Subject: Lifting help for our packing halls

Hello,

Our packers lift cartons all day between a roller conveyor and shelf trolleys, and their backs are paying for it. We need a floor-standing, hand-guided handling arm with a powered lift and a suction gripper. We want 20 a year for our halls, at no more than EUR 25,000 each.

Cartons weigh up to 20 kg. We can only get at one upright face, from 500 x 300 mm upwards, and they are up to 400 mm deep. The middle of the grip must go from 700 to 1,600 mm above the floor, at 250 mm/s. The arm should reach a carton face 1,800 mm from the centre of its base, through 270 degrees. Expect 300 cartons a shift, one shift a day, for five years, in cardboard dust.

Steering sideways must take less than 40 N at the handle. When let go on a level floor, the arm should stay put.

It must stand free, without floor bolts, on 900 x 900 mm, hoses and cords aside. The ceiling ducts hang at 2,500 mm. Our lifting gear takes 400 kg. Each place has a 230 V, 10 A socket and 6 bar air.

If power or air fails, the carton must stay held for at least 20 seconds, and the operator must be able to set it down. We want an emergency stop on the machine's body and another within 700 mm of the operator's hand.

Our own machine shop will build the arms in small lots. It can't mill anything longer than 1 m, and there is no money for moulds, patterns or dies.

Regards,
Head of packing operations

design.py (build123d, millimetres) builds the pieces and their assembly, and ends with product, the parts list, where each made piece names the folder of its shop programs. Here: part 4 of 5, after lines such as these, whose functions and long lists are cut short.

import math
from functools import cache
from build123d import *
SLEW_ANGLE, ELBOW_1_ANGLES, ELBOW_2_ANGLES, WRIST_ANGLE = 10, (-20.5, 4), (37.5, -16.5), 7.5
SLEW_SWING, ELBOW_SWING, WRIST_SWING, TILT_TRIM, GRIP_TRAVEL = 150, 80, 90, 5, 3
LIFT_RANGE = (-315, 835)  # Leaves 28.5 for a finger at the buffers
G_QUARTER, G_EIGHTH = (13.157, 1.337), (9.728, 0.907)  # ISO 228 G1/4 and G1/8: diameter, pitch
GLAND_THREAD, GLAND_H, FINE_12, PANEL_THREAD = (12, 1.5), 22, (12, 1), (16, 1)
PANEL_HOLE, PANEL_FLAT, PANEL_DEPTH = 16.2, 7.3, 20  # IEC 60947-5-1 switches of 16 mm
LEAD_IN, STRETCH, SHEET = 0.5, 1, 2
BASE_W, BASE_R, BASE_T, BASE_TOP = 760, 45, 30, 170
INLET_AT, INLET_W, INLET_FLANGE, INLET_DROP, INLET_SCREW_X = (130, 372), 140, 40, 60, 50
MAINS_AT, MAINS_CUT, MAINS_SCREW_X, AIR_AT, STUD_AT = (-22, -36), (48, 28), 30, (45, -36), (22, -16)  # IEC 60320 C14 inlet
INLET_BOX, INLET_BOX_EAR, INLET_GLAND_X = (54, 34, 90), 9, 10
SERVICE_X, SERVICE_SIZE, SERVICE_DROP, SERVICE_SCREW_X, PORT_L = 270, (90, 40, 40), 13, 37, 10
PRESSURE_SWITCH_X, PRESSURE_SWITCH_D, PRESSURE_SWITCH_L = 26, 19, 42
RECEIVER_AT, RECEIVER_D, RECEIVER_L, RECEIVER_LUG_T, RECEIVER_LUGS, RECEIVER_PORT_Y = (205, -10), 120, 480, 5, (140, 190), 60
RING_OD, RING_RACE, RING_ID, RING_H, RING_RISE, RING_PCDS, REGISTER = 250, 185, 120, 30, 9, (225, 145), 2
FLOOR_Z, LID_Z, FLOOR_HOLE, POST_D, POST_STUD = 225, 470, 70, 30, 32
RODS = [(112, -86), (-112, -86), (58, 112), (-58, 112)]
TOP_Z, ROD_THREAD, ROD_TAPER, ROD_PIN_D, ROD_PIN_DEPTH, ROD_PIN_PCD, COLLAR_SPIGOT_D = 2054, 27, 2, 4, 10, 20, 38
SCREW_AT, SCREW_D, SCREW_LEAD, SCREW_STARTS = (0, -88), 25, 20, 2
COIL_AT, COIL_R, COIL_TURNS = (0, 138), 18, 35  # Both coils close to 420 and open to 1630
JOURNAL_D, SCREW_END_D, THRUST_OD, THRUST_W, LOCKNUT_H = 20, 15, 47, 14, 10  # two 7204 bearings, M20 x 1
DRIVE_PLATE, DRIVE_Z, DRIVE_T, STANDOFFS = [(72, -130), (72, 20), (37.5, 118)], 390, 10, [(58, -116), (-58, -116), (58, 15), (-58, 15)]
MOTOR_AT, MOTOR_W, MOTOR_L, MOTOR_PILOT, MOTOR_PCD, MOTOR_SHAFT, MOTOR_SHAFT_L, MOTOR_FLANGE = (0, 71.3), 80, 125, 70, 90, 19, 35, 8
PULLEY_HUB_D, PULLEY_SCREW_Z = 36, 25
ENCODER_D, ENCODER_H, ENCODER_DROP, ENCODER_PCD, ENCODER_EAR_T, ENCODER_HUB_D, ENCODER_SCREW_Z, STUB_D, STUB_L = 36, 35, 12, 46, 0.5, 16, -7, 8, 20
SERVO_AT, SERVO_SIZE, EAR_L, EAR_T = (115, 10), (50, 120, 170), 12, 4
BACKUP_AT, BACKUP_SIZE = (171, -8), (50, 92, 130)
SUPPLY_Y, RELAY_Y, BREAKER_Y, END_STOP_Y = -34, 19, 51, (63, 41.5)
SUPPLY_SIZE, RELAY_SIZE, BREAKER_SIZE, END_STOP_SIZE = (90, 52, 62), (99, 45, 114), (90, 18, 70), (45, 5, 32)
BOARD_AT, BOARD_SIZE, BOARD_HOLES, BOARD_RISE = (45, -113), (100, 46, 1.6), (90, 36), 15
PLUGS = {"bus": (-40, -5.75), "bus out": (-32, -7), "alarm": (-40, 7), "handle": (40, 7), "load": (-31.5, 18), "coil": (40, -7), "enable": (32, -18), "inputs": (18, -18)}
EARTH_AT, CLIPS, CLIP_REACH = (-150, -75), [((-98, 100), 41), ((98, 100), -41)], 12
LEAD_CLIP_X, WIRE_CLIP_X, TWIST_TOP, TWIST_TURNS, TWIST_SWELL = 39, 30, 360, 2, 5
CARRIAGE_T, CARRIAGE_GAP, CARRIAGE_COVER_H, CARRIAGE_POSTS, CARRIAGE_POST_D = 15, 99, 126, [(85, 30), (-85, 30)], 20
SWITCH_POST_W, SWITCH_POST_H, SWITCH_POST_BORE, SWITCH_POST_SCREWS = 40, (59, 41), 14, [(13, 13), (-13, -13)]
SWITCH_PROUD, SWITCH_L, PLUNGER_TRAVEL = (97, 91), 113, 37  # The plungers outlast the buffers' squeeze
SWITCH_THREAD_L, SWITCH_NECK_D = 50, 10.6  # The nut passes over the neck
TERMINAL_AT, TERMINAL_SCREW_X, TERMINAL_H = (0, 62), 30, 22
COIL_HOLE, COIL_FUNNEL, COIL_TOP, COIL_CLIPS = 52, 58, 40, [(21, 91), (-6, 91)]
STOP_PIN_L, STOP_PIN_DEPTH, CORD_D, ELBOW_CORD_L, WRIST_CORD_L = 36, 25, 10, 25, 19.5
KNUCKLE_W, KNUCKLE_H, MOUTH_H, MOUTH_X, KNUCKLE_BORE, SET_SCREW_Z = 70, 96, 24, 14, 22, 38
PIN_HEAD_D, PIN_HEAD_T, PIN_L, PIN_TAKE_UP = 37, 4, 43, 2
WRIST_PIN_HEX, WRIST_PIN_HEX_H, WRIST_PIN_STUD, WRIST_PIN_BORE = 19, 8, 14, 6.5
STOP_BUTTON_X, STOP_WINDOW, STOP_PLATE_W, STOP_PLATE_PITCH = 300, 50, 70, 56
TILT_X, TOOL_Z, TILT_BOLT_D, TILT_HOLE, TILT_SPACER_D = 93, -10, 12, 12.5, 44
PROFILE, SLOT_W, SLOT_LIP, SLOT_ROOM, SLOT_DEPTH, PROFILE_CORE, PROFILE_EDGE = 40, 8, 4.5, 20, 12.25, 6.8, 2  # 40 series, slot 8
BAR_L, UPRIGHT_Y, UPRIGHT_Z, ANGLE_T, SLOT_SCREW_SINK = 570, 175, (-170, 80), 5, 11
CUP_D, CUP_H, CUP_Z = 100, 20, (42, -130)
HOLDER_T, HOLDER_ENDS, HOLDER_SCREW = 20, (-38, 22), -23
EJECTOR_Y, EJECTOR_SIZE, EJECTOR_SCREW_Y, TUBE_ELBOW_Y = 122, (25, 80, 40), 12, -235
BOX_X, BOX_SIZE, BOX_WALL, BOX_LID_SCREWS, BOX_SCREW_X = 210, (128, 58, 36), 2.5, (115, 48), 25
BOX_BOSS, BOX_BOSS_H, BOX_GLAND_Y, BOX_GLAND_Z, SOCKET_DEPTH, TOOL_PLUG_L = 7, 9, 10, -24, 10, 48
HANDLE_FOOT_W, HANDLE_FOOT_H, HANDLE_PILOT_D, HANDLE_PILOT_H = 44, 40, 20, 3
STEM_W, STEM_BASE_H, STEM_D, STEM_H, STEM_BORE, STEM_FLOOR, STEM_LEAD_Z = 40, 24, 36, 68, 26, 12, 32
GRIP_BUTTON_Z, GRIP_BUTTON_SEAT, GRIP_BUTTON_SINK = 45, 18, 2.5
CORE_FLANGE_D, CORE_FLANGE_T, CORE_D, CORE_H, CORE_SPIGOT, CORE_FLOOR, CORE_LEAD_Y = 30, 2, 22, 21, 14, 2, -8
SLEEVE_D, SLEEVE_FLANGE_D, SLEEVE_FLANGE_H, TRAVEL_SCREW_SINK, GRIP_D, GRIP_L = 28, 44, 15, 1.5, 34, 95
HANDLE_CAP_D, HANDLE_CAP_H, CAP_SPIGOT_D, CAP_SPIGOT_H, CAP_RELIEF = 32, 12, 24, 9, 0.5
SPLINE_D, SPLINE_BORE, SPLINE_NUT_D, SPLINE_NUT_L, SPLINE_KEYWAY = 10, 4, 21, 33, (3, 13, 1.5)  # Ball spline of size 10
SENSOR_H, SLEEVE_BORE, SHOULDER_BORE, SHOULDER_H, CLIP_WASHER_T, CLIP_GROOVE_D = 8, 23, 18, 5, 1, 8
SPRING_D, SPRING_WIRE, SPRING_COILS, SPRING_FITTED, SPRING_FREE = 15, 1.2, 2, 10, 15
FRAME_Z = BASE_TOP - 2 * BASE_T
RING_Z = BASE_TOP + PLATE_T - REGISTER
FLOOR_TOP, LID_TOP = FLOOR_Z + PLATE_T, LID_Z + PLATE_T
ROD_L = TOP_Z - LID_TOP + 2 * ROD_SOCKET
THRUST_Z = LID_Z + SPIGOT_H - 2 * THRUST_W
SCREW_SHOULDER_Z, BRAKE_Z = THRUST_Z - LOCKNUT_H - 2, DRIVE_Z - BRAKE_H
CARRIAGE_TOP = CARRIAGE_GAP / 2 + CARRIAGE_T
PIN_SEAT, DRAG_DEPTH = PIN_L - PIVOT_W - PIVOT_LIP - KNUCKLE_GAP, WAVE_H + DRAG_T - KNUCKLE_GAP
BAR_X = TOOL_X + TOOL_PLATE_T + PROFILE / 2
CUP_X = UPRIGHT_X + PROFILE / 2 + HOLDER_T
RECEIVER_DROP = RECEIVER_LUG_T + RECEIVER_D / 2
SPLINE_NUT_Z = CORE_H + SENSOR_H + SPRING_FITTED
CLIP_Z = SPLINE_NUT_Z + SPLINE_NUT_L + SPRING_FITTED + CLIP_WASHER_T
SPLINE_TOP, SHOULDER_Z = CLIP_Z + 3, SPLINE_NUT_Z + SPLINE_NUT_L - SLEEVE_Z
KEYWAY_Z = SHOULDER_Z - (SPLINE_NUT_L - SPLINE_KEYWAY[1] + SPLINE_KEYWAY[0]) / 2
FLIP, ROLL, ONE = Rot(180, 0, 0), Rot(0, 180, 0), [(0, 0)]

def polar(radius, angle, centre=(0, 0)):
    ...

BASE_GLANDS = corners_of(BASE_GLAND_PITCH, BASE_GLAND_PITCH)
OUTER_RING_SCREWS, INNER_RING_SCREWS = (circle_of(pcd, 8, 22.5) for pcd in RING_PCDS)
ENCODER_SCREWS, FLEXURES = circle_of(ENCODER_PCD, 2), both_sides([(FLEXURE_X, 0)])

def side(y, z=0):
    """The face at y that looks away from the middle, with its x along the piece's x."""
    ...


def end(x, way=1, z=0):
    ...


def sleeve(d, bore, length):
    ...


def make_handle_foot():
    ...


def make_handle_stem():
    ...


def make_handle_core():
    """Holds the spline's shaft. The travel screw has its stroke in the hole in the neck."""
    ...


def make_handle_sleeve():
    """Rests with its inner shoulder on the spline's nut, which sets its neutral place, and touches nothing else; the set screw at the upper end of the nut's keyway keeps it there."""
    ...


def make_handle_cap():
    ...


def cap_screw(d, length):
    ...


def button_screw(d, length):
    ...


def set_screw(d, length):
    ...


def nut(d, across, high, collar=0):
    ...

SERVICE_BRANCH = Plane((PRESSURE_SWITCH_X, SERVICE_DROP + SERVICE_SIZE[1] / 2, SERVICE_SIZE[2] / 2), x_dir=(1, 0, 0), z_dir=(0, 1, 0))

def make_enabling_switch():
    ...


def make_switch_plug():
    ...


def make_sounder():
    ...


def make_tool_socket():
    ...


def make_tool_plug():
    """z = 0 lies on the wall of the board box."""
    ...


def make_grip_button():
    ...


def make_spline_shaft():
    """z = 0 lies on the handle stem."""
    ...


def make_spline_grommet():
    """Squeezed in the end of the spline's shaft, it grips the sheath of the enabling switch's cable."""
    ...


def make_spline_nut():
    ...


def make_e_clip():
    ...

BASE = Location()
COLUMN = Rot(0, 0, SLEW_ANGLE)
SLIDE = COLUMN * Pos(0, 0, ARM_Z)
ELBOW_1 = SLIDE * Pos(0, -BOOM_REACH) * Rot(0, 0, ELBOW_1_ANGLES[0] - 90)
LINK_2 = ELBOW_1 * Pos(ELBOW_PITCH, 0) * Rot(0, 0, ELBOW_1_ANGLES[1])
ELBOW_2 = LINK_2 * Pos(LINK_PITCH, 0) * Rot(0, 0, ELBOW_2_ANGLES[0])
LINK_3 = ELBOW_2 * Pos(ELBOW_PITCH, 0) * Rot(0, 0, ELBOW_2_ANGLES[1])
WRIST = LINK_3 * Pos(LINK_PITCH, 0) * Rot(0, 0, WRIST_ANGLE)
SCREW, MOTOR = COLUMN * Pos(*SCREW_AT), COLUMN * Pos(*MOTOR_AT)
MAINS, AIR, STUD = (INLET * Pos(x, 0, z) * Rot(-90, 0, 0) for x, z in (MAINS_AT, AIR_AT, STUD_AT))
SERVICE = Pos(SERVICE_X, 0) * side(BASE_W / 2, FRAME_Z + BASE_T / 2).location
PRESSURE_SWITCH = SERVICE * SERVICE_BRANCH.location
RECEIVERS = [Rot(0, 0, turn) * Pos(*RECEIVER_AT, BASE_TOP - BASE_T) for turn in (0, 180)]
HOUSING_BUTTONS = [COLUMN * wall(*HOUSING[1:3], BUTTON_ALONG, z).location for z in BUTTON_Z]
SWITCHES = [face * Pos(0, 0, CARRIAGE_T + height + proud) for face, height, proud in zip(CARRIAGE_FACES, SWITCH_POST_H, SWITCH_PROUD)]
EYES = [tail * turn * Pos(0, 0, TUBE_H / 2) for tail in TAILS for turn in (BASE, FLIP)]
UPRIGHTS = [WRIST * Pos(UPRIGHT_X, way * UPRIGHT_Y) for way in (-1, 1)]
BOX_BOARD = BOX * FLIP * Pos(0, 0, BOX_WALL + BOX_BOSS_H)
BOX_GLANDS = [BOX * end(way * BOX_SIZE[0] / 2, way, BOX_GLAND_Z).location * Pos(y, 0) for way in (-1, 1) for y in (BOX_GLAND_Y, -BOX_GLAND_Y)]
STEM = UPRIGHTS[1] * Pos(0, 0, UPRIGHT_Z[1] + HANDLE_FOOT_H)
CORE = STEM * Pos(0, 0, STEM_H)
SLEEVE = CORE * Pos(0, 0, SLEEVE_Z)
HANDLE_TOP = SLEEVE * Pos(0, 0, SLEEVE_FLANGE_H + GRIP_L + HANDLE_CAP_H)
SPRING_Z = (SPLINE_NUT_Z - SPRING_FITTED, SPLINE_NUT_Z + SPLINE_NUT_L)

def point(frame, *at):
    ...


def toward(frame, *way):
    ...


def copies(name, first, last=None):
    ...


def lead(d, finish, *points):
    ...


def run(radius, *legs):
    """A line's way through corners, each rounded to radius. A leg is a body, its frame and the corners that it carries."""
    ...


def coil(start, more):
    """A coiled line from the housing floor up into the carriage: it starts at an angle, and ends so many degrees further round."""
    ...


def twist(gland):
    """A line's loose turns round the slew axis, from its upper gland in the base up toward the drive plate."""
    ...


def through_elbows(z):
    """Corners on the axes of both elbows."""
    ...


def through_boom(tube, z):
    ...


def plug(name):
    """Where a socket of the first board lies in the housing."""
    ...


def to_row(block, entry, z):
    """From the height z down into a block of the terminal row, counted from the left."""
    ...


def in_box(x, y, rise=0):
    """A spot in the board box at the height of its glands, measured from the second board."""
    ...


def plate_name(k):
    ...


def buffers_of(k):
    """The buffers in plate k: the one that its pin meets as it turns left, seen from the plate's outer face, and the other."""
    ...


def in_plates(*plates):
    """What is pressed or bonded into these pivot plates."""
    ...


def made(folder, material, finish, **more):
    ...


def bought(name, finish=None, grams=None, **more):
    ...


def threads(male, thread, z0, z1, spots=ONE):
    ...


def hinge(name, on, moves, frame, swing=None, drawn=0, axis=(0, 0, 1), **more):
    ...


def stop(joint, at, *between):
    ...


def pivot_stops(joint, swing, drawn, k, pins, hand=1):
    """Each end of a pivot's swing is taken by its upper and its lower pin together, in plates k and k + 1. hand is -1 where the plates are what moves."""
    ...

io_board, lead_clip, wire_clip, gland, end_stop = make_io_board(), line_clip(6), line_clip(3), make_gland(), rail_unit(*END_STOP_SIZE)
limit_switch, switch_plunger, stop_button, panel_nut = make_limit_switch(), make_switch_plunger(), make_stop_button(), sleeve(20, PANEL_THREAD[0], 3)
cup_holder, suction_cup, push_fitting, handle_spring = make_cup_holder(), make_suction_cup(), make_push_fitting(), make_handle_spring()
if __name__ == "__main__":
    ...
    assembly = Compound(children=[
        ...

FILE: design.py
        BOX_GLANDS[0] * make_tool_socket(),  # Tool socket-1
        BOX_GLANDS[0] * make_tool_plug(),  # Tool plug-1
        BOX_GLANDS[1] * make_sounder(),  # Sounder-1
        *[place * gland for place in BOX_GLANDS[2:]],  # Box gland
        *[place * Pos(0, 0, -BOX_WALL) * FLIP * nut(GLAND_THREAD[0], 15, 3) for place in BOX_GLANDS],  # Gland nut

        UPRIGHTS[1] * Pos(0, 0, UPRIGHT_Z[1]) * make_handle_foot(),  # Handle foot-1
        UPRIGHTS[1] * side(-HANDLE_FOOT_W / 2, UPRIGHT_Z[1] + HANDLE_FOOT_H / 2).location * button_screw(4, 6),  # Blanking screw-3
        STEM * make_handle_stem(),  # Handle stem-1
        STEM * Pos(0, 0, STEM_FLOOR) * cap_screw(8, 70),  # Stem screw-1
        CORE * make_handle_core(),  # Handle core-1
        CORE * end(-STEM_D / 2, -1, -CORE_SPIGOT / 2).location * button_screw(4, 12),  # Core screw-1
        STEM * side(STEM_D / 2 - GRIP_BUTTON_SINK, GRIP_BUTTON_Z).location * make_grip_button(),  # Vacuum button-1
        CORE * Pos(0, 0, CORE_H) * sleeve(CORE_D, SPLINE_D + 0.2, SENSOR_H),  # Handle force sensor-1
        *[CORE * Pos(0, 0, z) * handle_spring for z in SPRING_Z],  # Handle spring
        CORE * make_spline_shaft(),  # Spline shaft-1
        CORE * Pos(0, 0, SPLINE_NUT_Z) * make_spline_nut(),  # Spline nut-1
        CORE * Pos(0, 0, CLIP_Z - CLIP_WASHER_T) * sleeve(16, SPLINE_D + 0.1, CLIP_WASHER_T),  # Spline washer-1
        CORE * Pos(0, 0, CLIP_Z) * make_e_clip(),  # Spline clip-1
        CORE * Pos(0, 0, SPLINE_TOP) * make_spline_grommet(),  # Spline grommet-1
        SLEEVE * make_handle_sleeve(),  # Handle sleeve-1
        SLEEVE * end(-SLEEVE_D / 2, -1, KEYWAY_Z).location * set_screw(3, 5),  # Spline set screw-1
        SLEEVE * end(SLEEVE_FLANGE_D / 2 - TRAVEL_SCREW_SINK, z=SLEEVE_FLANGE_H / 2).location * cap_screw(6, 12),  # Travel screw-1
        SLEEVE * Pos(0, 0, SLEEVE_FLANGE_H) * sleeve(GRIP_D, SLEEVE_D - STRETCH, GRIP_L),  # Handle grip-1
        HANDLE_TOP * Pos(0, 0, -HANDLE_CAP_H) * make_handle_cap(),  # Handle cap-1
        HANDLE_TOP * end(-HANDLE_CAP_D / 2, -1, CAP_SPIGOT_H / 2 - HANDLE_CAP_H).location * set_screw(4, 4),  # Handle cap screw-1
        HANDLE_TOP * make_enabling_switch(),  # Enabling switch-1
        HANDLE_TOP * make_switch_plug(),  # Switch plug-1
        HANDLE_TOP * Pos(0, 0, CAP_SPIGOT_H - HANDLE_CAP_H) * FLIP * panel_nut,  # Panel nut-4
    ])

    ALU, EXTRUDED, MILD, SHEET_STEEL = "aluminium 6061-T6", "aluminium 6063-T6", "mild steel S235", "steel DC01"
    TURNING_STEEL, PIN_STEEL, BENDING_ALU = "free-cutting steel 11SMnPb30", "alloy steel 42CrMo4", "aluminium 5052-H32"
    BRIGHT, ZINC, BLACK, BLUE, COVER_BLUE = "aluminium", "zinc steel", "#17171a paint", "#123fb4 paint", "#0a56b4 paint"
    RUBBER, GREY, EARTH = "black rubber", "#9a9da0 plastic", "#7fb82a plastic"
    SLEW_RING = "sealed four-point slewing ring bearing 250 x 120 x 39, tilting moment 3000 N m"
    BALL_SCREW = "rolled ball screw 25 x 20, ends machined, with flanged nut"
    THRUST_BEARING, PIVOT_BEARING = "angular contact ball bearing 7204 B 2RS, 20 x 47 x 14", "tapered roller bearing 32005 X, 25 x 47 x 15"
    TOP_BEARING = "deep groove ball bearing 6004 2RS, 20 x 42 x 12"
    SERVO = "AC servo motor 230 V 750 W, 2.39 N m, 3000 rpm, 80 mm flange, with absolute encoder"
    SPRING_BRAKE = "spring-applied holding brake 8 N m, 24 V 25 W, tapped for an encoder"
    LIMIT_SWITCH = "long-stroke plunger limit switch M12 x 1, 37 mm travel, 24 V, normally closed"
    ENCODER = "absolute multiturn encoder 36 mm, blind hollow shaft 8, CANopen, 24 V 1 W, with stator coupling"
    BALL_SPLINE = "ball spline size 10, hollow shaft 98 long with clip groove and counterbore, nut 21 x 33"
    TIES = ["Bar tie-1", "Angle tie-1", "Holder tie-1", "Upright tie-1"]
    (signal_way, earth_way, mains_way, air_way), clip_z, switch_z = BASE_GLANDS, DRIVE_Z - 5, [CARRIAGE_TOP + height + proud - SWITCH_L for height, proud in zip(SWITCH_POST_H, SWITCH_PROUD)]
    board_z, deck, gland_top, backup_top = FLOOR_TOP + BOARD_RISE + BOARD_SIZE[2], FLOOR_TOP + 5, BASE_TOP + GLAND_H, FLOOR_TOP + BACKUP_SIZE[2]
    receiver_in = [(0, RECEIVER_L / 2 + PORT_L + y, -RECEIVER_DROP) for y in (32, 0)]
    receiver_out = [(-RECEIVER_D / 2 - PORT_L - x, RECEIVER_PORT_Y, -RECEIVER_DROP) for x in (0, 32)]
    servo_top, receiver_z, coil_clip_z = FLOOR_TOP + SERVO_SIZE[2], BASE_TOP - BASE_T - RECEIVER_DROP, CARRIAGE_GAP / 2 - 5
    service_port, (lead_x, tube_x) = SERVICE_SIZE[0] / 2 + PORT_L, [x - CLIP_REACH for x, _ in COIL_CLIPS]
    supply_top, relay_top, breaker_top, terminal_top = FLOOR_TOP + SUPPLY_SIZE[2], FLOOR_TOP + RELAY_SIZE[2], FLOOR_TOP + BREAKER_SIZE[2], TERMINAL_H - CARRIAGE_GAP / 2
    socket_x, box_z, port_x, cup_line = SOCKET_DEPTH - BOX_SIZE[0] / 2, TOOL_Z - PROFILE / 2 + BOX_GLAND_Z, BAR_X - PROFILE / 2 - EJECTOR_SIZE[0] / 2, CUP_X - HOLDER_T / 2

    product = {
        "name": "Hand-guided handling arm with powered lift and suction gripper",
        "yearly": 20,
        "pieces": {
            "Base frame": made("base_frame", MILD, BLACK), "Base plate": made("base_plate", MILD, BLACK),
            "Foot bush": made("foot_bush", TURNING_STEEL, ZINC), "Inlet bracket": made("inlet_bracket", SHEET_STEEL, ZINC), "Inlet box": made("inlet_box", "ABS V0", "black plastic"),
            "Pedestal": made("pedestal", MILD, ZINC), "Stop post": made("stop_post", TURNING_STEEL, ZINC),
            "Housing floor": made("housing_floor", ALU, BRIGHT), "Housing lid": made("housing_lid", ALU, BRIGHT),
            "Housing post": made("housing_post", PIN_STEEL, ZINC, threads=threads(True, 12, LID_Z - FLOOR_TOP + 8, LID_Z - FLOOR_TOP + POST_STUD)),
            "Housing front cover": made("housing_front_cover", SHEET_STEEL, COVER_BLUE), "Housing rear cover": made("housing_rear_cover", SHEET_STEEL, COVER_BLUE),
            "Guide rod": made("guide_rod", "hardened shaft steel", "chrome", threads=threads(False, 12, 0, ROD_THREAD) + threads(False, 12, ROD_L, ROD_L - ROD_THREAD)),
            "Rod collar": made("rod_collar", ALU, BRIGHT), "Top plate": made("top_plate", ALU, BRIGHT), "Bearing cap": made("bearing_cap", BENDING_ALU, BRIGHT),
            "Bearing block": made("bearing_block", "steel C45", "blackened steel"), "Drive plate": made("drive_plate", ALU, BRIGHT),
            "Coil pot": made("coil_pot", EXTRUDED, BRIGHT), "IO board": made("io_board", "FR4", "#1d6b3a plastic"),
            "Carriage top plate": made("carriage_top_plate", ALU, BRIGHT), "Carriage bottom plate": made("carriage_bottom_plate", ALU, BRIGHT),
            "Carriage post": made("carriage_post", ALU, BRIGHT), **{name: made(folder, ALU, BRIGHT, threads=threads(False, FINE_12, height, height - 18))
               for name, folder, height in zip(("Switch post", "Lower switch post"), ("switch_post", "lower_switch_post"), SWITCH_POST_H)},
            "Upper bushing housing": made("upper_bushing_housing", TURNING_STEEL, "nickel"), "Lower bushing housing": made("lower_bushing_housing", TURNING_STEEL, "nickel"),
            "Carriage front cover": made("carriage_front_cover", SHEET_STEEL, BLUE), "Carriage rear cover": made("carriage_rear_cover", SHEET_STEEL, BLUE),
            "Boom tube": made("boom_tube", EXTRUDED, BLACK), "Middle tube": made("middle_tube", EXTRUDED, BLACK), "Outer tube": made("outer_tube", EXTRUDED, BLACK),
            "Link insert": made("link_insert", ALU, BLACK), "Boom insert": made("boom_insert", ALU, BLACK),
            "Boom plate": made("boom_plate", ALU, BLUE), "Link plate": made("link_plate", ALU, BLUE), "Elbow block": made("elbow_block", ALU, BLACK),
            "Pivot pin": made("pivot_pin", PIN_STEEL, ZINC), "Drag washer": made("drag_washer", "acetal (POM)", "black plastic"), "Stop plate": made("stop_plate", BENDING_ALU, "#e6c319 paint"),
            "Wrist pin": made("wrist_pin", PIN_STEEL, ZINC, threads=threads(True, FINE_12, -PIN_L - 3, -PIN_L - WRIST_PIN_STUD)),
            "Fold pad": made("fold_pad", "acetal (POM)", "black plastic"), "Hook saddle": made("hook_saddle", "structural steel S355", ZINC), "Lead hook": made("lead_hook", ALU, BRIGHT),
            "Strap loop": made("strap_loop", BENDING_ALU, BRIGHT),
            "Wrist block": made("wrist_block", ALU, BLACK, threads=threads(False, FINE_12, KNUCKLE_H / 2 - PIN_SEAT, MOUTH_H / 2)),
            "Wrist cheek": made("wrist_cheek", ALU, BRIGHT), "Tilt spacer": made("tilt_spacer", "steel C45", "blackened steel"),
            "Tilt tongue": made("tilt_tongue", ALU, BRIGHT), "Tool plate": made("tool_plate", "aluminium 7075-T6", BRIGHT),
            "Cross bar": made("cross_bar", EXTRUDED, BRIGHT), "Upright": made("upright", EXTRUDED, BRIGHT),
            "Frame angle": made("frame_angle", EXTRUDED, BRIGHT), "Cup holder": made("cup_holder", ALU, BRIGHT),
            "Board box": made("board_box", "PA12", GREY), "Box lid": made("box_lid", BENDING_ALU, BRIGHT),
            "Handle foot": made("handle_foot", ALU, BRIGHT), "Handle stem": made("handle_stem", ALU, BLACK), "Handle core": made("handle_core", "aluminium 7075-T6", BLACK),
            "Handle sleeve": made("handle_sleeve", ALU, BLACK), "Handle cap": made("handle_cap", ALU, BLACK),
            "Handle spring": made("handle_spring", "spring steel", "steel"),

            "Levelling foot": bought("hollow levelling foot M20 x 150, pad 40, bore 11 for a floor anchor", ZINC, 330, material="steel", threads=threads(True, 20, 20, 150)),
            "Mains inlet": bought("IEC C14 inlet 250 V 10 A with switch, fuse and mains filter", "black plastic", 90),
            "Mains plug": bought("IEC C13 plug 250 V 10 A on its mains cord", "black plastic", 40),
            "Air inlet": bought("bulkhead push-in coupling 6 mm, M12 x 1", "nickel", 25, threads=threads(True, FINE_12, 0, -18)),
            "Slew outer ring": bought(SLEW_RING, "steel", 4700, material="steel"),
            "Slew inner ring": bought(SLEW_RING, "steel", 3600, material="steel", threads=threads(False, 10, RING_RISE + RING_H, RING_RISE, INNER_RING_SCREWS)),
            "Slew buffer": bought("polyurethane sleeve 32 x 23 x 28, 90 Shore A", "black plastic", 12, material="TPU"),
            "Lift buffer": bought("polyurethane buffer 60 x 29 x 30, 95 Shore A", "#e8821a plastic", 75, material="TPU"),
            "Servo drive": bought("servo drive 230 V 750 W, CANopen, with safe torque off, quick stop and limit inputs, brake contact, braking resistor and dynamic brake", "dark grey plastic", 1100),
            "Filter regulator": bought("air service unit G1/8, 6 bar: lockable shut-off and dump valve, filter regulator, gauge, drain, branch port, 6 mm push-in ports", GREY, 380,
                                       threads=[{"male": False, "d": G_EIGHTH[0], "pitch": G_EIGHTH[1], "from": point(SERVICE_BRANCH.location, 0, 0, 0), "to": point(SERVICE_BRANCH.location, 0, 0, -8)}]),
            "Pressure switch": bought("pressure switch G1/8, 24 V, opens under 5.5 bar, with lead", "nickel", 45, threads=threads(True, G_EIGHTH, 0, -6)),
            "Air receiver": bought("compressed air reservoir 5 l, 10 bar, with check valve at its inlet, drain valve and 6 mm push-in ports", BRIGHT, 1900, material="aluminium"),
            "Lead clip": bought("screw-down cable clamp 6 mm", "black plastic", 3), "Wire clip": bought("screw-down cable clamp 3 mm", "black plastic", 3),
            "Mounting rail": bought("top-hat rail EN 60715 35 x 7.5, 140 long", ZINC, 50, material="steel"),
            "Terminal rail": bought("top-hat rail EN 60715 35 x 7.5, 92 long", ZINC, 33, material="steel"),
            "Terminal row": bought("22 push-in rail terminal blocks 3.5 wide, three conductors of 1.5 mm2, 17 A, with end cover and bridges", GREY, 110),
            "Rail end stop": bought("snap-on end stop for 35 mm rail, 5 wide", GREY, 6),
            "Power supply": bought("rail power supply 230 V to 24 V 2.5 A 60 W", "dark grey plastic", 190),
            "Backup supply": bought("capacitor backup supply 24 V 3 A, 1 kJ, charging at 0.5 A, with two mains-failed contacts and fixing lugs", "dark grey plastic", 550),
            "Safety relay": bought("multifunction safety relay 24 V, 45 wide, three two-channel inputs, monitored reset, instant contacts and two sets of off-delayed contacts 6 A", "#e6c319 plastic", 330),
            "Circuit breaker": bought("circuit breaker 230 V C6, 1 pole + N, with earth terminal", "white plastic", 120),
            "Earth tag": bought("ring terminal M5", "brass", 0.5, material="copper"), "Earth washer": bought("serrated lock washer DIN 6798 A for M5", ZINC, 0.3, material="steel"),
            "Board standoff": bought("hexagon standoff M3 x 15, male-female", "brass", 3, material="brass", threads=threads(True, 3, 0, -6) + threads(False, 3, BOARD_RISE, BOARD_RISE - 7.2)),
            "Drive standoff": bought("hexagon standoff M6 x 70, male-female", ZINC, 75, material="steel", threads=threads(True, 6, 0, -10) + threads(False, 6, 70, 55.6)),
            "Ball screw": bought(BALL_SCREW, "chrome", 5900, material="steel", threads=threads(True, (JOURNAL_D, 1), THRUST_Z - LOCKNUT_H - 2, THRUST_Z + 1)),
            "Ball nut": bought(BALL_SCREW, "steel", 520, material="steel"),
            "Screw locknut": bought("self-locking slotted locknut M20 x 1", "blackened steel", 35, material="steel", threads=threads(False, (JOURNAL_D, 1), 0, LOCKNUT_H)),
            "Thrust bearing inner ring": bought(THRUST_BEARING, "steel", 45, material="steel"), "Thrust bearing outer ring": bought(THRUST_BEARING, "steel", 65, material="steel"),
            "Top bearing inner ring": bought(TOP_BEARING, "steel", 28, material="steel"), "Top bearing outer ring": bought(TOP_BEARING, "steel", 41, material="steel"),
            "Screw key": bought("parallel key DIN 6885 A 5 x 5 x 20", "steel", 4, material="steel"), "Motor key": bought("parallel key DIN 6885 A 6 x 6 x 20", "steel", 5, material="steel"),
            "Screw pulley": bought("toothed pulley AT5, 60 teeth, bore 15 with keyway", BRIGHT, 380, material="aluminium",
                                   threads=[{"male": False, "d": 5, "pitch": 0.8, "from": [PULLEY_HUB_D / 2, 0, PULLEY_SCREW_Z], "to": [9.8, 0, PULLEY_SCREW_Z]}]),
            "Screw circlip": bought("circlip DIN 471 15 x 1", "blackened steel", 0.7, material="spring steel", flexible=True),
            "Top circlip": bought("circlip DIN 471 20 x 1.2", "blackened steel", 1.3, material="spring steel", flexible=True),
            "Motor pulley": bought("toothed pulley AT5, 20 teeth, bore 19 with keyway", "steel", 125, material="steel",
                                   threads=[{"male": False, "d": 5, "pitch": 0.8, "from": [-20, 0, -4], "to": [-9.5, 0, -4]}]),
            "Lift belt": bought("toothed belt AT5, 525 long, 16 wide, steel cord", RUBBER, 30, material="rubber"),
            "Lift motor": bought(SERVO, BLACK, 2400), "Motor shaft": bought(SERVO, "steel", 275, material="steel"),
            "Brake": bought(SPRING_BRAKE, ZINC, 1250, material="steel", threads=threads(False, 3, 0, 8, ENCODER_SCREWS)), "Brake rotor": bought(SPRING_BRAKE, "steel", 130, material="steel"),
            "Lift encoder": bought(ENCODER, BRIGHT, 85),
            "Encoder hub": bought(ENCODER, "steel", 38, material="steel",
                                  threads=[{"male": False, "d": 3, "pitch": 0.5, "from": [0, -ENCODER_HUB_D / 2, ENCODER_SCREW_Z], "to": [0, -STUB_D / 2, ENCODER_SCREW_Z]}]),
            "Ball bushing": bought("sealed linear ball bushing KH3050-PP, 30 x 40 x 50, 3300 N", "steel", 95, material="steel"),
            "Limit switch": bought(LIMIT_SWITCH, "nickel", 39, threads=threads(True, FINE_12, SWITCH_THREAD_L - SWITCH_L, -SWITCH_L)), "Switch plunger": bought(LIMIT_SWITCH, "steel", 8),
            "Terminal strip": bought("plug-in terminal strip, 16 ways in two rows, 6 A", GREY, 40),
            "Pivot cup": bought(PIVOT_BEARING, "blackened steel", 45, material="steel"), "Pivot cone": bought(PIVOT_BEARING, "blackened steel", 70, material="steel"),
            "Outer seal": bought("shaft seal 37 x 47 x 4", RUBBER, 4, material="rubber NBR"), "Inner seal": bought("shaft seal 25 x 42 x 5", RUBBER, 7, material="rubber NBR"),
            **{name: bought(f"polyurethane round cord 10 x {length}, 95 Shore A", "#e8821a plastic", round(length / 11, 1), material="TPU") for name, length in (("Elbow buffer", ELBOW_CORD_L), ("Wrist buffer", WRIST_CORD_L))},
            "Drag spring": bought("nested wave spring 52 x 43, 900 N at 3 mm", "steel", 3.5, material="spring steel", flexible=True),
            "Wrist drag spring": bought("nested wave spring 52 x 43, 300 N at 3 mm", "steel", 3.5, material="spring steel", flexible=True),
            **{name: bought(what, finish, 20, threads=threads(True, PANEL_THREAD, 0, -9)) for name, what, finish in (
                ("Emergency stop button", "emergency stop button 16 mm, two break contacts, 24 V", "#c0281e plastic"), ("Reset button", "push button 16 mm, 24 V, momentary", "#27408f plastic"),
                ("Enabling switch", "three-position enabling switch 16 mm with rubber boot, two contacts, 24 V, with four-way socket", RUBBER))},
            "Switch plug": bought("keyed four-way crimp plug, 1 A", "white plastic", 0.6), "Spline grommet": bought("rubber grommet for 3 mm cable in a 5.5 hole", RUBBER, 0.2, material="rubber NBR"),
            "Spline washer": bought("shim washer DIN 988 10 x 16 x 1", "steel", 1, material="steel"),
            "Strain gauge": bought("foil strain gauge half bridge 350 ohm for aluminium, with lead and sealing cover", "black plastic", 0.6),
            **{name: bought("cable tie 4.8 x 250, cut off", "black plastic", 1.3, material="PA6", flexible=True) for name in ("Bar tie", "Angle tie", "Holder tie", "Upright tie")},
            "Panel nut": bought("ring nut M16 x 1 for panel switches", "black plastic", 0.5, material="PA6", threads=threads(False, PANEL_THREAD, 0, 3)),
            "Wrist air fitting": bought("bulkhead push-in elbow M12 x 1, 6 mm tube at both ends", "nickel", 24, threads=threads(True, FINE_12, 0, -12)),
            "Tilt bolt": bought("hexagon bolt ISO 4014 M12 x 130, 10.9", ZINC, 130, material="steel", threads=threads(True, TILT_BOLT_D, -94, -130)),
            "Tilt washer": bought("large washer ISO 7093 M12, 37 x 13 x 3", ZINC, 22, material="steel"),
            **{name: bought("lock nut M12 x 1.5 for cable glands", GREY, 0.4, material="PA6", threads=threads(False, GLAND_THREAD, 0, 3)) for name in ("Gland nut", "Inlet gland nut")},
            **{name: bought("hardened dowel pin ISO 8734 8 x 28", "steel", 11, material="steel") for name in ("Carriage dowel", "Plate dowel", "Tool dowel")},
            "Stop pin": bought("hardened dowel pin ISO 8734 8 x 36", "steel", 14, material="steel"),
            **{name: bought("profile end cap 40 x 40", finish, 7, material="PA6") for name, finish in (("End cap", "black plastic"), ("Upright cap", "#6b6d70 plastic"))},
            **{name: bought("slot nut 8, M8", ZINC, 14, material="steel", threads=threads(False, 8, -SLOT_LIP, 0.6 - SLOT_DEPTH)) for name in ("Bar nut", "Angle nut", "Holder nut")},
            "Small slot nut": bought("slot nut 8, M5", ZINC, 16, material="steel", threads=threads(False, 5, -SLOT_LIP, 0.6 - SLOT_DEPTH)),
            "Suction cup": bought("flat suction cup 100 mm, G1/4, -60 kPa", "#77797c rubber", 85, material="rubber NBR", threads=threads(True, G_QUARTER, 0, -8)),
            "Push fitting": bought("push-in fitting G1/8, 8 mm", "nickel", 14, threads=threads(True, G_EIGHTH, 0, -6)),
            "Port plug": bought("sealing plug G1/8", "nickel", 6, threads=threads(True, G_EIGHTH, 0, -6)),
            "Vacuum ejector": bought("compact vacuum ejector 6 bar with latching valve (coils for suck and release, 24 V 2 W), air saving, automatic blow-off, check valve, and switches for vacuum and supply pressure", GREY, 200),
            "Vacuum gauge": bought("vacuum gauge 30 mm, G1/8, with red and green range", "black plastic", 30, threads=threads(True, G_EIGHTH, 0, -6)),
            "Sounder": bought("panel sounder 12 mm, 24 V 20 mA, 85 dB", "black plastic", 6, threads=threads(True, GLAND_THREAD, 0, -SOCKET_DEPTH)),
            "Tool socket": bought("panel connector M12, 12 pins, 1.5 A", "nickel", 14, threads=threads(True, GLAND_THREAD, 0, -SOCKET_DEPTH) + threads(True, FINE_12, 4, 14)),
            "Tool plug": bought("cable connector M12, 12 pins, 1.5 A", "black plastic", 18, threads=threads(False, FINE_12, 6, 14)),
            "Tube elbow": bought("push-in elbow 8 mm with fixing lug", "#27408f plastic", 14),
            "Vacuum button": bought("push button M12 x 1, 24 V, momentary", "black plastic", 10, threads=threads(True, FINE_12, 0, -8)),
            "Handle force sensor": bought("ring force sensor 100 N, 22 x 10 x 8, 350 ohm bridge", "steel", 15, material="steel"),
            "Handle grip": bought(f"rubber handle grip {GRIP_D} x {SLEEVE_D} x {GRIP_L}", RUBBER, 28, material="rubber"),

            "Spline shaft": bought(BALL_SPLINE, "steel", 55, material="steel"), "Spline nut": bought(BALL_SPLINE, "steel", 50, material="steel"),
            **{name: bought(standard, None if standard.startswith(("GLAND", "DIN6799")) else ZINC) for standard, names in {
                "ISO4762 M3x6": ["Encoder screw"], "ISO4762 M4x50": ["Brake screw"], "ISO4762 M5x12": ["Unit screw", "Terminal screw", "Box screw"], "ISO4762 M5x16": ["Tube elbow screw"],
                "ISO4762 M4x20": ["Pad screw"], "ISO4762 M5x35": ["Ejector screw"], "ISO4762 M5x50": ["Regulator screw"], "ISO4762 M6x12": ["Bracket screw", "Travel screw"],
                "ISO4762 M6x20": ["Collar screw", "Bushing screw", "Drive plate screw"], "ISO4762 M6x25": ["Nut screw", "Switch post screw"],
                "ISO4762 M6x45": ["Block screw"], "ISO4762 M6x16": ["Receiver screw"], "ISO4762 M6x30": ["Motor bolt", "Tool plate screw"], "ISO4762 M8x20": ["Holder screw", "Bar screw"],
                "ISO4762 M8x70": ["Stem screw"], "ISO4762 M10x35": ["Stop screw", "Outer ring screw", "Inner ring screw"], "ISO4762 M12x35": ["Rod screw"],
                "ISO7380 M4x6": ["Blanking screw", "Cheek blanking screw"], "ISO7380 M4x8": ["Stop plate screw"], "ISO7380 M4x10": ["Cap screw"], "ISO7380 M4x12": ["Core screw"],
                "ISO7380 M5x10": ["Rail screw", "Earth screw", "Earth stud", "Housing cover screw", "Carriage cover screw"], "ISO7380 M5x12": ["Hook screw"],
                "ISO7380 M8x16": ["Angle screw"], "ISO7380 M8x35": ["Carriage screw"], "ISO7380 M8x45": ["Plate screw"],
                "ISO10642 M8x25": ["Cheek screw"], "ISO10642 M8x60": ["Pivot screw"], "ISO10642 M12x40": ["Post screw"],
                "ISO4017 M12x45": ["Pedestal bolt"], "ISO4026 M3x4": ["Encoder set screw"], "ISO4026 M3x5": ["Spline set screw"], "ISO4026 M4x4": ["Handle cap screw"], "ISO4026 M5x8": ["Pulley set screw", "Pot set screw"], "ISO4026 M6x25": ["Pin lock screw"],
                "ISO7045 M3x6": ["Board screw"], "TAPPING 2.9x9.5": ["Tapping screw"], "TAPPING 2.9x13": ["Inlet screw"],
                "ISO4032 M5": ["Earth nut"], "ISO4032 M20": ["Foot nut"], "ISO4035 M12x1": ["Air inlet nut", "Switch nut"], "ISO7040 M6": ["Motor nut"], "ISO7040 M12": ["Tilt nut"],
                "ISO7089 M6": ["Motor washer"], "ISO7089 M12": ["Pedestal washer"],
                "DIN6799 8": ["Spline clip"], "GLAND M12": ["Inlet gland", "Base gland", "Box gland"],
            }.items() for name in names},
        },
        "bodies": {
            "base": ["Base plate-1"],
            "column": ["Slew inner ring-1", "Housing floor-1", *copies("Inner ring screw", 8), *copies("Housing post", 4), *copies("Post screw", 4),
                       *copies("Stop post", 2, 3), *copies("Stop screw", 2, 3), *copies("Slew buffer", 2), "Pot set screw-1",
                       "Servo drive-1", "Backup supply-1", *copies("Lead clip", 4), *copies("Wire clip", 2), *copies("Unit screw", 10), "Coil pot-1",
                       "Mounting rail-1", "Terminal rail-1", *copies("Rail screw", 4), "Terminal row-1", *copies("Rail end stop", 4), "Earth washer-2",
                       "Power supply-1", "Safety relay-1", "Circuit breaker-1", "Earth tag-2", "Earth screw-1", *copies("Board standoff", 4), "IO board-1", *copies("Board screw", 4),
                       "Housing lid-1", "Housing front cover-1", "Housing rear cover-1", *copies("Housing cover screw", 12), *copies("Guide rod", 4), *copies("Rod collar", 8),
                       *copies("Collar screw", 32), *copies("Lift buffer", 3), "Top plate-1", *copies("Rod screw", 4), "Top bearing outer ring-1", "Bearing cap-1", *copies("Cap screw", 3),
                       *copies("Thrust bearing outer ring", 2), "Bearing block-1", *copies("Block screw", 4), *copies("Drive standoff", 4), "Drive plate-1", *copies("Drive plate screw", 4),
                       "Lift motor-1", *copies("Motor washer", 4), *copies("Motor bolt", 4), *copies("Motor nut", 4), "Lift belt-1", "Brake-1", *copies("Brake screw", 3),
                       "Lift encoder-1", *copies("Encoder screw", 2), "Emergency stop button-2", "Reset button-1", *copies("Panel nut", 2, 3)],
            "screw": ["Ball screw-1", *copies("Thrust bearing inner ring", 2), "Screw locknut-1", *copies("Screw key", 2), "Screw pulley-1", "Pulley set screw-1", "Brake rotor-1", *copies("Screw circlip", 3),
                      "Encoder hub-1", "Encoder set screw-1", "Top bearing inner ring-1", "Top circlip-1"],
            "rotor": ["Motor shaft-1", "Motor key-1", "Motor pulley-1", "Pulley set screw-2"],
            "carriage": ["Carriage top plate-1", "Carriage bottom plate-1", *copies("Carriage dowel", 8), *copies("Carriage post", 2), *copies("Carriage screw", 20),
                         *copies("Upper bushing housing", 4), *copies("Lower bushing housing", 4), *copies("Ball bushing", 8), *copies("Bushing screw", 32),
                         "Ball nut-1", *copies("Nut screw", 6), "Switch post-1", "Lower switch post-1", *copies("Switch post screw", 4),
                         *copies("Limit switch", 2), *copies("Switch nut", 2), "Terminal strip-1", *copies("Terminal screw", 2), *copies("Lead clip", 5, 6), *copies("Unit screw", 11, 12),
                         "Carriage front cover-1", "Carriage rear cover-1", *copies("Carriage cover screw", 12), *copies("Boom tube", 2), *copies("Boom insert", 2), *copies("Link insert", 2),
                         *copies("Boom plate", 2), *copies("Plate dowel", 8), *copies("Plate screw", 8), *in_plates(0, 1)],
            **{f"elbow {n} block": [f"Elbow block-{n}", *[copy for name in ("Pin lock screw", "Drag spring", "Drag washer") for copy in copies(name, 2 * n - 1, 2 * n)],
                                    *[copy for name in ("Stop pin", "Pivot cone", "Pivot pin", "Pivot screw") for copy in copies(name, 4 * n - 3, 4 * n)]] for n in (1, 2)},
            "link 2": ["Middle tube-1", *copies("Link insert", 3, 4), *copies("Link plate", 4), *copies("Plate dowel", 9, 16), *copies("Plate screw", 9, 24), *in_plates(2, 3, 4, 5),
                       "Fold pad-1", *copies("Pad screw", 2), "Hook saddle-1", "Lead hook-1", *copies("Hook screw", 2)],
            "link 3": ["Outer tube-1", *copies("Link insert", 5, 6), *copies("Link plate", 5, 8), *copies("Plate dowel", 17, 24), *copies("Plate screw", 25, 40), *in_plates(6, 7, 8, 9),
                       "Strap loop-1", "Stop plate-1", *copies("Stop plate screw", 4), "Emergency stop button-1", "Panel nut-1", *copies("Blanking screw", 2)],
            "wrist": ["Wrist block-1", "Wrist drag spring-1", "Drag washer-5", *copies("Stop pin", 9, 10), *copies("Pivot cone", 9, 10), "Wrist pin-1", "Pin lock screw-5", "Pivot pin-9", "Pivot screw-9", "Wrist air fitting-1",
                      *copies("Wrist cheek", 2), *copies("Cheek screw", 4), *copies("Cheek blanking screw", 2), *copies("Tilt spacer", 2), *copies("Tilt washer", 2), "Tilt bolt-1", "Tilt nut-1"],
            "gripper": ["Tilt tongue-1", *copies("Tool dowel", 2), "Tool plate-1", *copies("Tool plate screw", 4), "Cross bar-1", *copies("End cap", 2), "Upright cap-1",
                        *copies("Bar screw", 2), *copies("Bar nut", 2), *copies("Upright", 2), *copies("Frame angle", 4), *copies("Angle nut", 8), *copies("Angle screw", 8),
                        *copies("Cup holder", 4), *copies("Holder nut", 4), *copies("Holder screw", 4), *copies("Suction cup", 4), *copies("Push fitting", 6), "Port plug-1", "Vacuum gauge-1",
                        "Vacuum ejector-1", *copies("Ejector screw", 2), "Tube elbow-1", "Tube elbow screw-1", *copies("Small slot nut", 5), "Board box-1", *copies("Box screw", 2),
                        "IO board-2", *copies("Tapping screw", 8), "Box lid-1", *copies("Box gland", 2), *copies("Gland nut", 4), "Tool socket-1", "Tool plug-1", "Sounder-1",
                        "Handle foot-1", "Blanking screw-3", "Handle stem-1", "Stem screw-1", "Handle core-1", "Core screw-1", "Vacuum button-1", "Handle force sensor-1", *copies("Handle spring", 2),
                        "Spline shaft-1", "Spline washer-1", "Spline clip-1", "Spline grommet-1", *copies("Strain gauge", 2), *TIES],
            "sleeve": ["Handle sleeve-1", "Spline nut-1", "Spline set screw-1", "Travel screw-1", "Handle grip-1", "Handle cap-1", "Handle cap screw-1", "Enabling switch-1", "Switch plug-1", "Panel nut-4"],
            "upper plunger": ["Switch plunger-1"], "lower plunger": ["Switch plunger-2"],
        },
        # Both ends of the housing posts, the pivot screws, the wrist pin, the limit switches, all set screws and the pad's screws go in with medium thread lock
        "joins": [
            ["Base plate-1", "Base frame-1", "weld"],  # MAG: a fillet round the window, and the outer seam ground flush
            *[[bush, "Base plate-1", "press"] for bush in copies("Foot bush", 4)],
            ["Mains plug-1", "Mains inlet-1", "press"],  # Only its contacts' springs hold the plug, which pulls out by hand
            *[[unit, "Mounting rail-1", "snap"] for unit in ("Power supply-1", "Safety relay-1", "Circuit breaker-1", *copies("Rail end stop", 2))],
            *[[unit, "Terminal rail-1", "snap"] for unit in ("Terminal row-1", *copies("Rail end stop", 3, 4))],
            *[[clip, "Ball screw-1", "snap"] for clip in copies("Screw circlip", 3)],
            *[[f"Lift buffer-{k + 1}", holder, "press"] for k, holder in enumerate(("Housing lid-1", "Guide rod-1", "Guide rod-2"))],
            *[[f"Slew buffer-{k}", f"Stop post-{k + 1}", "press"] for k in (1, 2)],
            ["Top circlip-1", "Ball screw-1", "snap"],  # Keeps the top bearing, which slides on with fitting paste, at its shoulder
            *[[pin, ("Carriage top plate-1", "Carriage bottom plate-1")[k // 4], "press"] for k, pin in enumerate(copies("Carriage dowel", 8))],
            *[[pin, f"Boom plate-{k // 4 + 1}" if k < 8 else f"Link plate-{k // 2 - 3}", "press"] for k, pin in enumerate(copies("Plate dowel", 24))],
            *[[pin, block, "press"] for pin, block in zip(copies("Stop pin", 10), ["Elbow block-1"] * 4 + ["Elbow block-2"] * 4 + ["Wrist block-1"] * 2)],
            *[[pin, "Tool plate-1", "press"] for pin in copies("Tool dowel", 2)],
            *[[bushing, housing, "press"] for bushing, housing in zip(copies("Ball bushing", 8), copies("Upper bushing housing", 4) + copies("Lower bushing housing", 4))],
            *[[insert, tube, "glue"] for insert, tube in zip(copies("Boom insert", 2) + copies("Link insert", 6), copies("Boom tube", 2) * 2 + ["Middle tube-1"] * 2 + ["Outer tube-1"] * 2)],
            *[[copy, plate_name(k), "glue" if copy in buffers_of(k) else "press"] for k in range(len(EYES)) for copy in in_plates(k)],
            *[[cap, "Cross bar-1", "press"] for cap in copies("End cap", 2)], ["Upright cap-1", "Upright-1", "press"],
            ["Spline shaft-1", "Handle core-1", "press"], ["Handle grip-1", "Handle sleeve-1", "press"],
            ["Spline grommet-1", "Spline shaft-1", "press"], ["Switch plug-1", "Enabling switch-1", "press"],
            *[[gauge, "Tool plate-1", "glue"] for gauge in copies("Strain gauge", 2)],
            ["Limit switch-1", "Switch post-1", "glue"], ["Limit switch-2", "Lower switch post-1", "glue"],  # Thread lock
            *[[tie, profile, "tie"] for tie, profile in zip(TIES, ["Cross bar-1"] * 2 + ["Upright-2"] * 2)],
        ],
        "joints": [
            hinge("slew", "base", "column", Pos(0, 0, RING_Z + 20), SLEW_SWING, SLEW_ANGLE),
            {"name": "lift", "type": "slide", "on": "column", "moves": "carriage", "at": point(SLIDE, *RODS[0], 0), "axis": [0, 0, 1], "range": list(LIFT_RANGE)},
            hinge("screw", "column", "screw", SCREW * Pos(0, 0, THRUST_Z + THRUST_W)),
            hinge("motor", "column", "rotor", MOTOR * Pos(0, 0, DRIVE_Z)),
            hinge("elbow 1 inner", "carriage", "elbow 1 block", ELBOW_1, ELBOW_SWING, ELBOW_1_ANGLES[0], holds_by=["Drag washer-1", "Boom plate-2"]),
            hinge("elbow 1 outer", "elbow 1 block", "link 2", LINK_2, ELBOW_SWING, ELBOW_1_ANGLES[1], holds_by=["Drag washer-2", "Link plate-2"]),
            hinge("elbow 2 inner", "link 2", "elbow 2 block", ELBOW_2, ELBOW_SWING, ELBOW_2_ANGLES[0], holds_by=["Drag washer-3", "Link plate-4"]),
            hinge("elbow 2 outer", "elbow 2 block", "link 3", LINK_3, ELBOW_SWING, ELBOW_2_ANGLES[1], holds_by=["Drag washer-4", "Link plate-6"]),
            hinge("wrist", "link 3", "wrist", WRIST, WRIST_SWING, WRIST_ANGLE, holds_by=["Drag washer-5", "Link plate-8"]),
            hinge("tilt", "wrist", "gripper", WRIST * Pos(TILT_X, 0, TOOL_Z), TILT_TRIM, axis=(0, 1, 0), holds_by=["Tilt spacer-1", "Tilt tongue-1"]),
            {"name": "handle", "type": "slide", "on": "gripper", "moves": "sleeve", "at": point(SLEEVE, 0, 0, KEYWAY_Z), "axis": [0, 0, 1], "range": [-GRIP_TRAVEL, GRIP_TRAVEL]},
            *[{"name": f"{which} switch", "type": "slide", "on": "carriage", "moves": f"{which} plunger", "at": point(place, 0, 0, 2 - PLUNGER_TRAVEL), "axis": toward(place, 0, 0, 1), "range": [-PLUNGER_TRAVEL, 0]}
              for which, place in zip(("upper", "lower"), SWITCHES)],
        ],
        "stops": [
            stop("slew", SLEW_SWING - SLEW_ANGLE, "Slew buffer-1", "Stop post-1"), stop("slew", -SLEW_SWING - SLEW_ANGLE, "Slew buffer-2", "Stop post-1"),
            *pivot_stops("elbow 1 inner", ELBOW_SWING, ELBOW_1_ANGLES[0], 0, (1, 3)), *pivot_stops("elbow 1 outer", ELBOW_SWING, ELBOW_1_ANGLES[1], 2, (2, 4), -1),
            *pivot_stops("elbow 2 inner", ELBOW_SWING, ELBOW_2_ANGLES[0], 4, (5, 7)), *pivot_stops("elbow 2 outer", ELBOW_SWING, ELBOW_2_ANGLES[1], 6, (6, 8), -1),
            *pivot_stops("wrist", WRIST_SWING, WRIST_ANGLE, 8, (9, 10)),
            *[stop("tilt", way * TILT_TRIM, "Tilt tongue-1", "Wrist block-1") for way in (1, -1)],
            stop("handle", GRIP_TRAVEL, "Travel screw-1", "Handle core-1"), stop("handle", -GRIP_TRAVEL, "Handle sleeve-1", "Handle core-1"),
        ],
        "couples": [
            {"follows": "screw", "drive": "lift", "ratio": -360 / SCREW_LEAD, "between": ["Ball screw-1", "Ball nut-1"], "unit": True},
            {"follows": "motor", "drive": "screw", "between": ["Motor pulley-1", "Screw pulley-1"], "belt": "Lift belt-1"},
        ],
        "followers": [
            {"joint": "upper switch", "between": ["Switch plunger-1", "Top plate-1"], "toward": 1},
            {"joint": "lower switch", "between": ["Switch plunger-2", "Housing lid-1"], "toward": 1},
        ],
        "springs": [
            {"copy": "Handle spring-1", "from": ["gripper", point(CORE, 0, 0, SPRING_Z[0])], "to": ["sleeve", point(CORE, 0, 0, SPRING_Z[0] + SPRING_FITTED)]},
            {"copy": "Handle spring-2", "from": ["sleeve", point(CORE, 0, 0, SPRING_Z[1])], "to": ["gripper", point(CORE, 0, 0, SPRING_Z[1] + SPRING_FITTED)]},
        ],
        # The motor's 2.39 N m through keyed pulleys, the 3 to 1 belt and the 20 mm lead would give 1900 N. The drive holds it to 850 N, and to 1000 N for the 0.3 s of a ramp.
        "drives": [{"joint": "lift", "by": ["Lift motor-1", "Motor shaft-1"], "rated": 850, "peak": 1000, "speed": 250, "brake": True}],
        "tools": [{"on": "Suction cup-1", "at": point(WRIST, CUP_X + CUP_H, 0, sum(CUP_Z) / 2), "payload_kg": 20}],

        # Rails: 230 V 6 A from the inlet through the breaker to the servo drive (4 A) and the power supply;
        #   24 V 2.5 A from the power supply through the backup supply (0.5 A while it charges) to the safety relay, the lift encoder and both boards (0.45 A), and to the brake (1.05 A);
        #   5 V 0.15 A from each board's converter to its logic and bridges.
        # Air at 6 bar: service unit with the pressure switch, inlet, check valve, two receivers of 5 l, ejector. They feed the ejector at full flow for 30 s.
        # Earth: from the inlet to a stud on the base and, past the slewing ring, to the housing floor; lid and covers by their bare screw seats. The arm carries only 24 V.
        # Terminal row: 5 blocks for 24 V and 0 V before and behind the backup supply, 2 for CAN, 2 for the limit switches, 6 for the arm's stop button and enabling switch,
        #   2 for the feeds of brake and release valve, 2 for the drive's brake contact, 2 for board 1's loop through pressure switch and mains-failed contact, and 1 spare.
        # Lift motor and its encoder: servo drive, by the motor and encoder cables; the drive takes its speed from board 1 over CAN.
        # Lift encoder, on the screw past the belt: board 1, over CAN by its own lead. The board drops the brake and trips the drive if screw and motor differ by 1 mm of lift,
        #   above 300 mm/s, or if the encoder falls silent, and it slows the lift to 30 mm/s for the last 40 mm at each end.
        # Brake: by the brake lead, through three in series: a delayed contact of the safety relay, the drive's own brake contact, which is shut only while it holds the load, and the switch of board 1.
        # Limit switches: by the terminal strip and the coiled lead to the drive's own limit inputs, and to inputs of board 1.
        # Safety relay, two channels each: the arm's stop button by the stop lead and the coiled lead, the column's by its own lead, and the enabling switch by the tool cable and the coiled lead.
        #   Any of them makes a safe stop 1: at once the drive's quick stop, a ramp of 0.2 s; after 0.3 s the brake's feed opens, with the screw at rest; after 0.5 s safe torque off.
        #   The vacuum stays on. After a stop button only the reset button arms the relay again.
        # Handle sensor: first bridge input of board 2, zeroed whenever the enabling switch is free, with a dead band of 4 N. The ejector's switches for vacuum and pressure: its inputs.
        # Load cell: the two half bridges on the tool plate, by their lead to the second bridge input of board 2, which takes off the gripper's weight and the hand's force.
        # Ejector valve: it latches, so without current the cups keep sucking. Its release coil is fed through three in series: an instant contact of the safety relay, the vacuum button,
        #   and the switch of board 2, which shuts only once the load cell has lost nine tenths of the load. The board reads all three back, and won't start to suck if one is stuck.
        # Sounder: alarm output of board 2, on as soon as vacuum, air supply or mains fails. The tool cable brings the board 24 V and CAN.
        # Without mains the backup supply keeps the 24 V for 90 s, or for 25 s with the brake open, and its second contact bridges the drive's brake contact. With the enabling switch held
        #   and the handle pushed down, board 1 then opens the brake, and the load sinks against the drive's dynamic brake at about 80 mm/s, 14 s for the whole stroke; above 120 mm/s the brake drops.
        "cables": [
            # Mains cord and air hose on the floor
            lead(7, RUBBER, run(40, ("base", MAINS, (8, 0, 43), (8, 0, 85)), ("base", BASE, (300, 500, 4), (610, 450, 4), (800, 500, 4), (1050, 480, 4)))),
            lead(6, RUBBER, run(25, ("base", SERVICE, *[(service_port + x, SERVICE_DROP, SERVICE_SIZE[2] / 2) for x in (0, 45)]), ("base", BASE, (430, 410, 3), (540, 420, 3), (1050, 460, 3)))),
            # Air from the service unit to the inlet, and on through both receivers
            lead(6, "#2a6fd6 plastic", run(19, ("base", SERVICE, *[(x, SERVICE_DROP, z) for x, z in ((-service_port, SERVICE_SIZE[2] / 2), (INLET_AT[0] + AIR_AT[0] - SERVICE_X, SERVICE_SIZE[2] / 2))]),
                                           ("base", AIR, (0, -40, 75), (0, 0, 75), (0, 0, 20)))),
            lead(6, "#2a6fd6 plastic", run(20, ("base", AIR, (0, 0, -18), (0, 0, -55)), ("base", RECEIVERS[0], *receiver_in))),
            lead(6, "#2a6fd6 plastic", run(20, ("base", RECEIVERS[0], *receiver_out), ("base", BASE, (point(RECEIVERS[0], *receiver_out[1])[0], point(RECEIVERS[1], *receiver_in[0])[1], receiver_z)),
                                           ("base", RECEIVERS[1], *receiver_in))),
            # Mains, earth and the pressure switch's lead wind and unwind between the upper glands in the base plate and a clamp each under the drive plate, as the air tube does
            lead(6, RUBBER, run(24, ("base", MAINS, (-INLET_GLAND_X, 0, -55), (-INLET_GLAND_X, 0, -150)), ("base", BASE, (*mains_way, FRAME_Z + MAINS_AT[1]), (*mains_way, gland_top))), twist(mains_way),
                 run(20, ("column", COLUMN, (*mains_way, TWIST_TOP), (*mains_way, clip_z), (-85, mains_way[1], clip_z), (-150, BREAKER_Y, clip_z), (-150, BREAKER_Y, breaker_top)))),
            lead(3, RUBBER, run(12, ("base", PRESSURE_SWITCH, (0, 0, PRESSURE_SWITCH_L), (0, 0, PRESSURE_SWITCH_L + 18)),
                                ("base", BASE, (290, 340, 32), (280, 290, 102), (signal_way[0], 250, 102), (*signal_way, 102), (*signal_way, gland_top))), twist(signal_way),
                 run(11, ("column", COLUMN, (*signal_way, TWIST_TOP), (*signal_way, clip_z), (42, signal_way[1], clip_z), (62, 5, 366), (50, -45, 335), (-55, -45, 335), *to_row(9, -1, 335)))),
            lead(3, EARTH, run(14, ("base", MAINS, (INLET_GLAND_X - 1.7, 0, -55), (INLET_GLAND_X - 1.7, 0, -150)), ("base", BASE, (*earth_way, 94), (*earth_way, gland_top))), twist(earth_way),
                 run(11, ("column", COLUMN, (*earth_way, TWIST_TOP), (*earth_way, clip_z), (-42, earth_way[1], clip_z), (-66, 5, 366), (-66, -62, 366),
                          (-150, -68, 366), (-150, -68, FLOOR_TOP + 18), (-150, -71, FLOOR_TOP + 2)))),
            lead(3, EARTH, run(10, ("base", MAINS, (INLET_GLAND_X + 1.7, 0, -55), (INLET_GLAND_X + 1.7, 0, -132)), ("base", STUD, (0, 10, -132), (0, 10, -20), (0, 5, -SHEET - 1)))),
            # Breaker to servo drive and to power supply
            lead(5, RUBBER, run(17, ("column", COLUMN, (-90, BREAKER_Y, breaker_top), (-90, BREAKER_Y, 455), (103, 45, 455), (103, 45, servo_top)))),
            lead(4, RUBBER, run(14, ("column", COLUMN, (-102, BREAKER_Y, breaker_top), (-102, BREAKER_Y, 374), (-102, -20, 374), (-102, -20, supply_top)))),
            # Motor and encoder cables
            lead(6, "#e8821a plastic", run(20, ("column", COLUMN, (128, 58, servo_top), (128, 58, 440), (70, 66, 440), (70, MOTOR_AT[1], DRIVE_Z - 50), (46, MOTOR_AT[1], DRIVE_Z - 50)))),
            lead(5, RUBBER, run(17, ("column", COLUMN, (128, 28, servo_top), (128, 28, 436), (81, 35, 436), (81, MOTOR_AT[1], DRIVE_Z - 105), (46, MOTOR_AT[1], DRIVE_Z - 105)))),
            # CAN from board 1 to the servo drive, and the brake lead
            lead(4, GREY, run(14, ("column", COLUMN, (115, -35, servo_top), (115, -35, 433), (80, -30, 433), (80, -30, 310), (*plug("bus out"), 310), (*plug("bus out"), board_z)))),
            lead(4, RUBBER, run(14, ("column", COLUMN, (*plug("coil"), board_z), (*plug("coil"), 315), (35, -100, 330), (35, -100, BRAKE_Z)))),
            # Quick stop and safe torque off from the relay to the servo drive
            lead(5, GREY, run(17, ("column", COLUMN, (-162, 12, relay_top), (-162, 12, 445), (-70, -15, 445), (105, -15, 445), (105, -15, servo_top)))),
            # To the terminal row: the servo drive's brake contact and limit inputs; safety relay; power supply; backup supply; lift encoder; and three sockets of board 1
            lead(4, GREY, run(14, ("column", COLUMN, (99, -24, servo_top), (99, -24, 445), (-78, -24, 445), *to_row(4, 0, 445)))),
            lead(6, GREY, run(20, ("column", COLUMN, (-145, 8, relay_top), (-145, 8, 400), *to_row(4, -1, 400)))),
            lead(4, RUBBER, run(14, ("column", COLUMN, (-89, -50, supply_top), (-89, -50, 335), *to_row(1, -1, 335)))),
            lead(5, RUBBER, run(17, ("column", COLUMN, (182, -42, backup_top), (182, -42, 404), (142, -106, 404), (115, -120, 338), (-30, -120, 338), *to_row(8, 0, 338)))),
            lead(4, GREY, run(14, ("column", SCREW, (-ENCODER_D / 2, 0, 315), (-ENCODER_D / 2 - 8, 0, 315)), ("column", COLUMN, *to_row(13, -1, 315)))),
            *[lead(4, GREY, run(13, ("column", COLUMN, (*plug(name), board_z), (*plug(name), z), *to_row(block, 0, z)))) for name, block, z in (("bus", 19, 296), ("inputs", 15, 308), ("enable", 11, 320))],
            # The column's stop button and reset button to the relay
            *[lead(4, finish, run(14, ("column", COLUMN, (x, 21, relay_top), (x, 21, 460), (-68, y, 460), (bend, y, 460)), ("column", button, (0, 0, reach), (0, 0, -PANEL_DEPTH))))
              for button, finish, x, y, bend, reach in zip(HOUSING_BUTTONS, ("#e6c319 plastic", GREY), (-83, -92), (1, -6), (135, 150), (-45, -70))],
            # Coiled lead from the terminal row to the terminal strip
            lead(6, RUBBER, run(20, ("column", COLUMN, *to_row(1, 0, 325)[::-1], (-135, -115, 325), (-190, -45, 325), (-190, 37, 325), (-148, 74, 325), (-148, 72.5, deck),
                                     (-60, 149, deck), (-26, 120, deck), (0, 120, deck))), coil(270, -60),
                 run(19, ("carriage", SLIDE, (*polar(COIL_R, 225, COIL_AT), COIL_TOP - 8.5), (lead_x, 106, coil_clip_z), (lead_x, 66, coil_clip_z), (lead_x, 66, terminal_top)))),
            # Air tube from the second receiver, unbroken through the housing, its coil and the arm to the wrist pin; from there to the ejector
            lead(6, RUBBER, run(20, ("base", RECEIVERS[1], receiver_out[0]), ("base", BASE, (-25, point(RECEIVERS[1], *receiver_out[0])[1], receiver_z), (*air_way, receiver_z), (*air_way, gland_top))), twist(air_way),
                 run(19, ("column", COLUMN, (*air_way, TWIST_TOP), (*air_way, clip_z), (68, air_way[1], clip_z), (68, -64, clip_z), (160, -64, clip_z), (160, 62, clip_z), (160, 62, deck), (52, 156, deck), (0, 156, deck))),
                 coil(90, 90),
                 run(19, ("carriage", SLIDE, (tube_x, COIL_AT[1], COIL_TOP), (tube_x, 108, coil_clip_z), (tube_x, 70, coil_clip_z), (-49, 25, -6)), through_boom(1, -6), *through_elbows(-6),
                     ("wrist", WRIST, (0, 0, -6), (0, 0, 84)))),
            lead(6, "#27408f plastic", run(25, ("wrist", WRIST, (24, 0, 97), (70, 0, 97)), ("gripper", WRIST, (port_x, EJECTOR_Y - 25, 60), (port_x, EJECTOR_Y - 25, 16)))),
            # Limit switches
            lead(4, RUBBER, run(14, ("carriage", SLIDE, (0, 0, switch_z[0]), (0, 0, 25), (-6, 66, 25), (-6, 66, terminal_top)))),
            lead(4, RUBBER, run(14, ("carriage", SLIDE, (0, 0, -switch_z[1]), (0, 0, -12), (-14, 56, -12), (-14, 56, terminal_top)))),
            # Stop lead and tool cable
            lead(4, "#e6c319 plastic", run(14, ("carriage", SLIDE, (8, 55, terminal_top), (8, 55, 0)), through_boom(0, 0), *through_elbows(0), ("link 3", LINK_3, (STOP_BUTTON_X - 50, 0, 0), (STOP_BUTTON_X - 7, 11, 0)))),
            lead(6, RUBBER, run(19, ("carriage", SLIDE, (20, 58, terminal_top), (20, 58, 6)), through_boom(0, 6), *through_elbows(6), ("link 3", LINK_3, (400, -5, 4)),
                                ("wrist", WRIST, (0, -7.5, 3), (53, 0, 3), (53, 0, -95)),
                                ("gripper", WRIST, (135, -40, -95), (150, -150, -80), (BOX_X - BOX_GLAND_Y, -150, box_z), (BOX_X - BOX_GLAND_Y, -BOX_SIZE[0] / 2 - TOOL_PLUG_L, box_z)))),
            # Tool socket, sounder, ejector valve, its switches, load cell, handle sensor and vacuum button to board 2
            lead(4, RUBBER, run(12, ("gripper", BOX_BOARD, in_box(socket_x, -BOX_GLAND_Y), (*PLUGS["bus"], BOARD_SIZE[2] + 1)))),
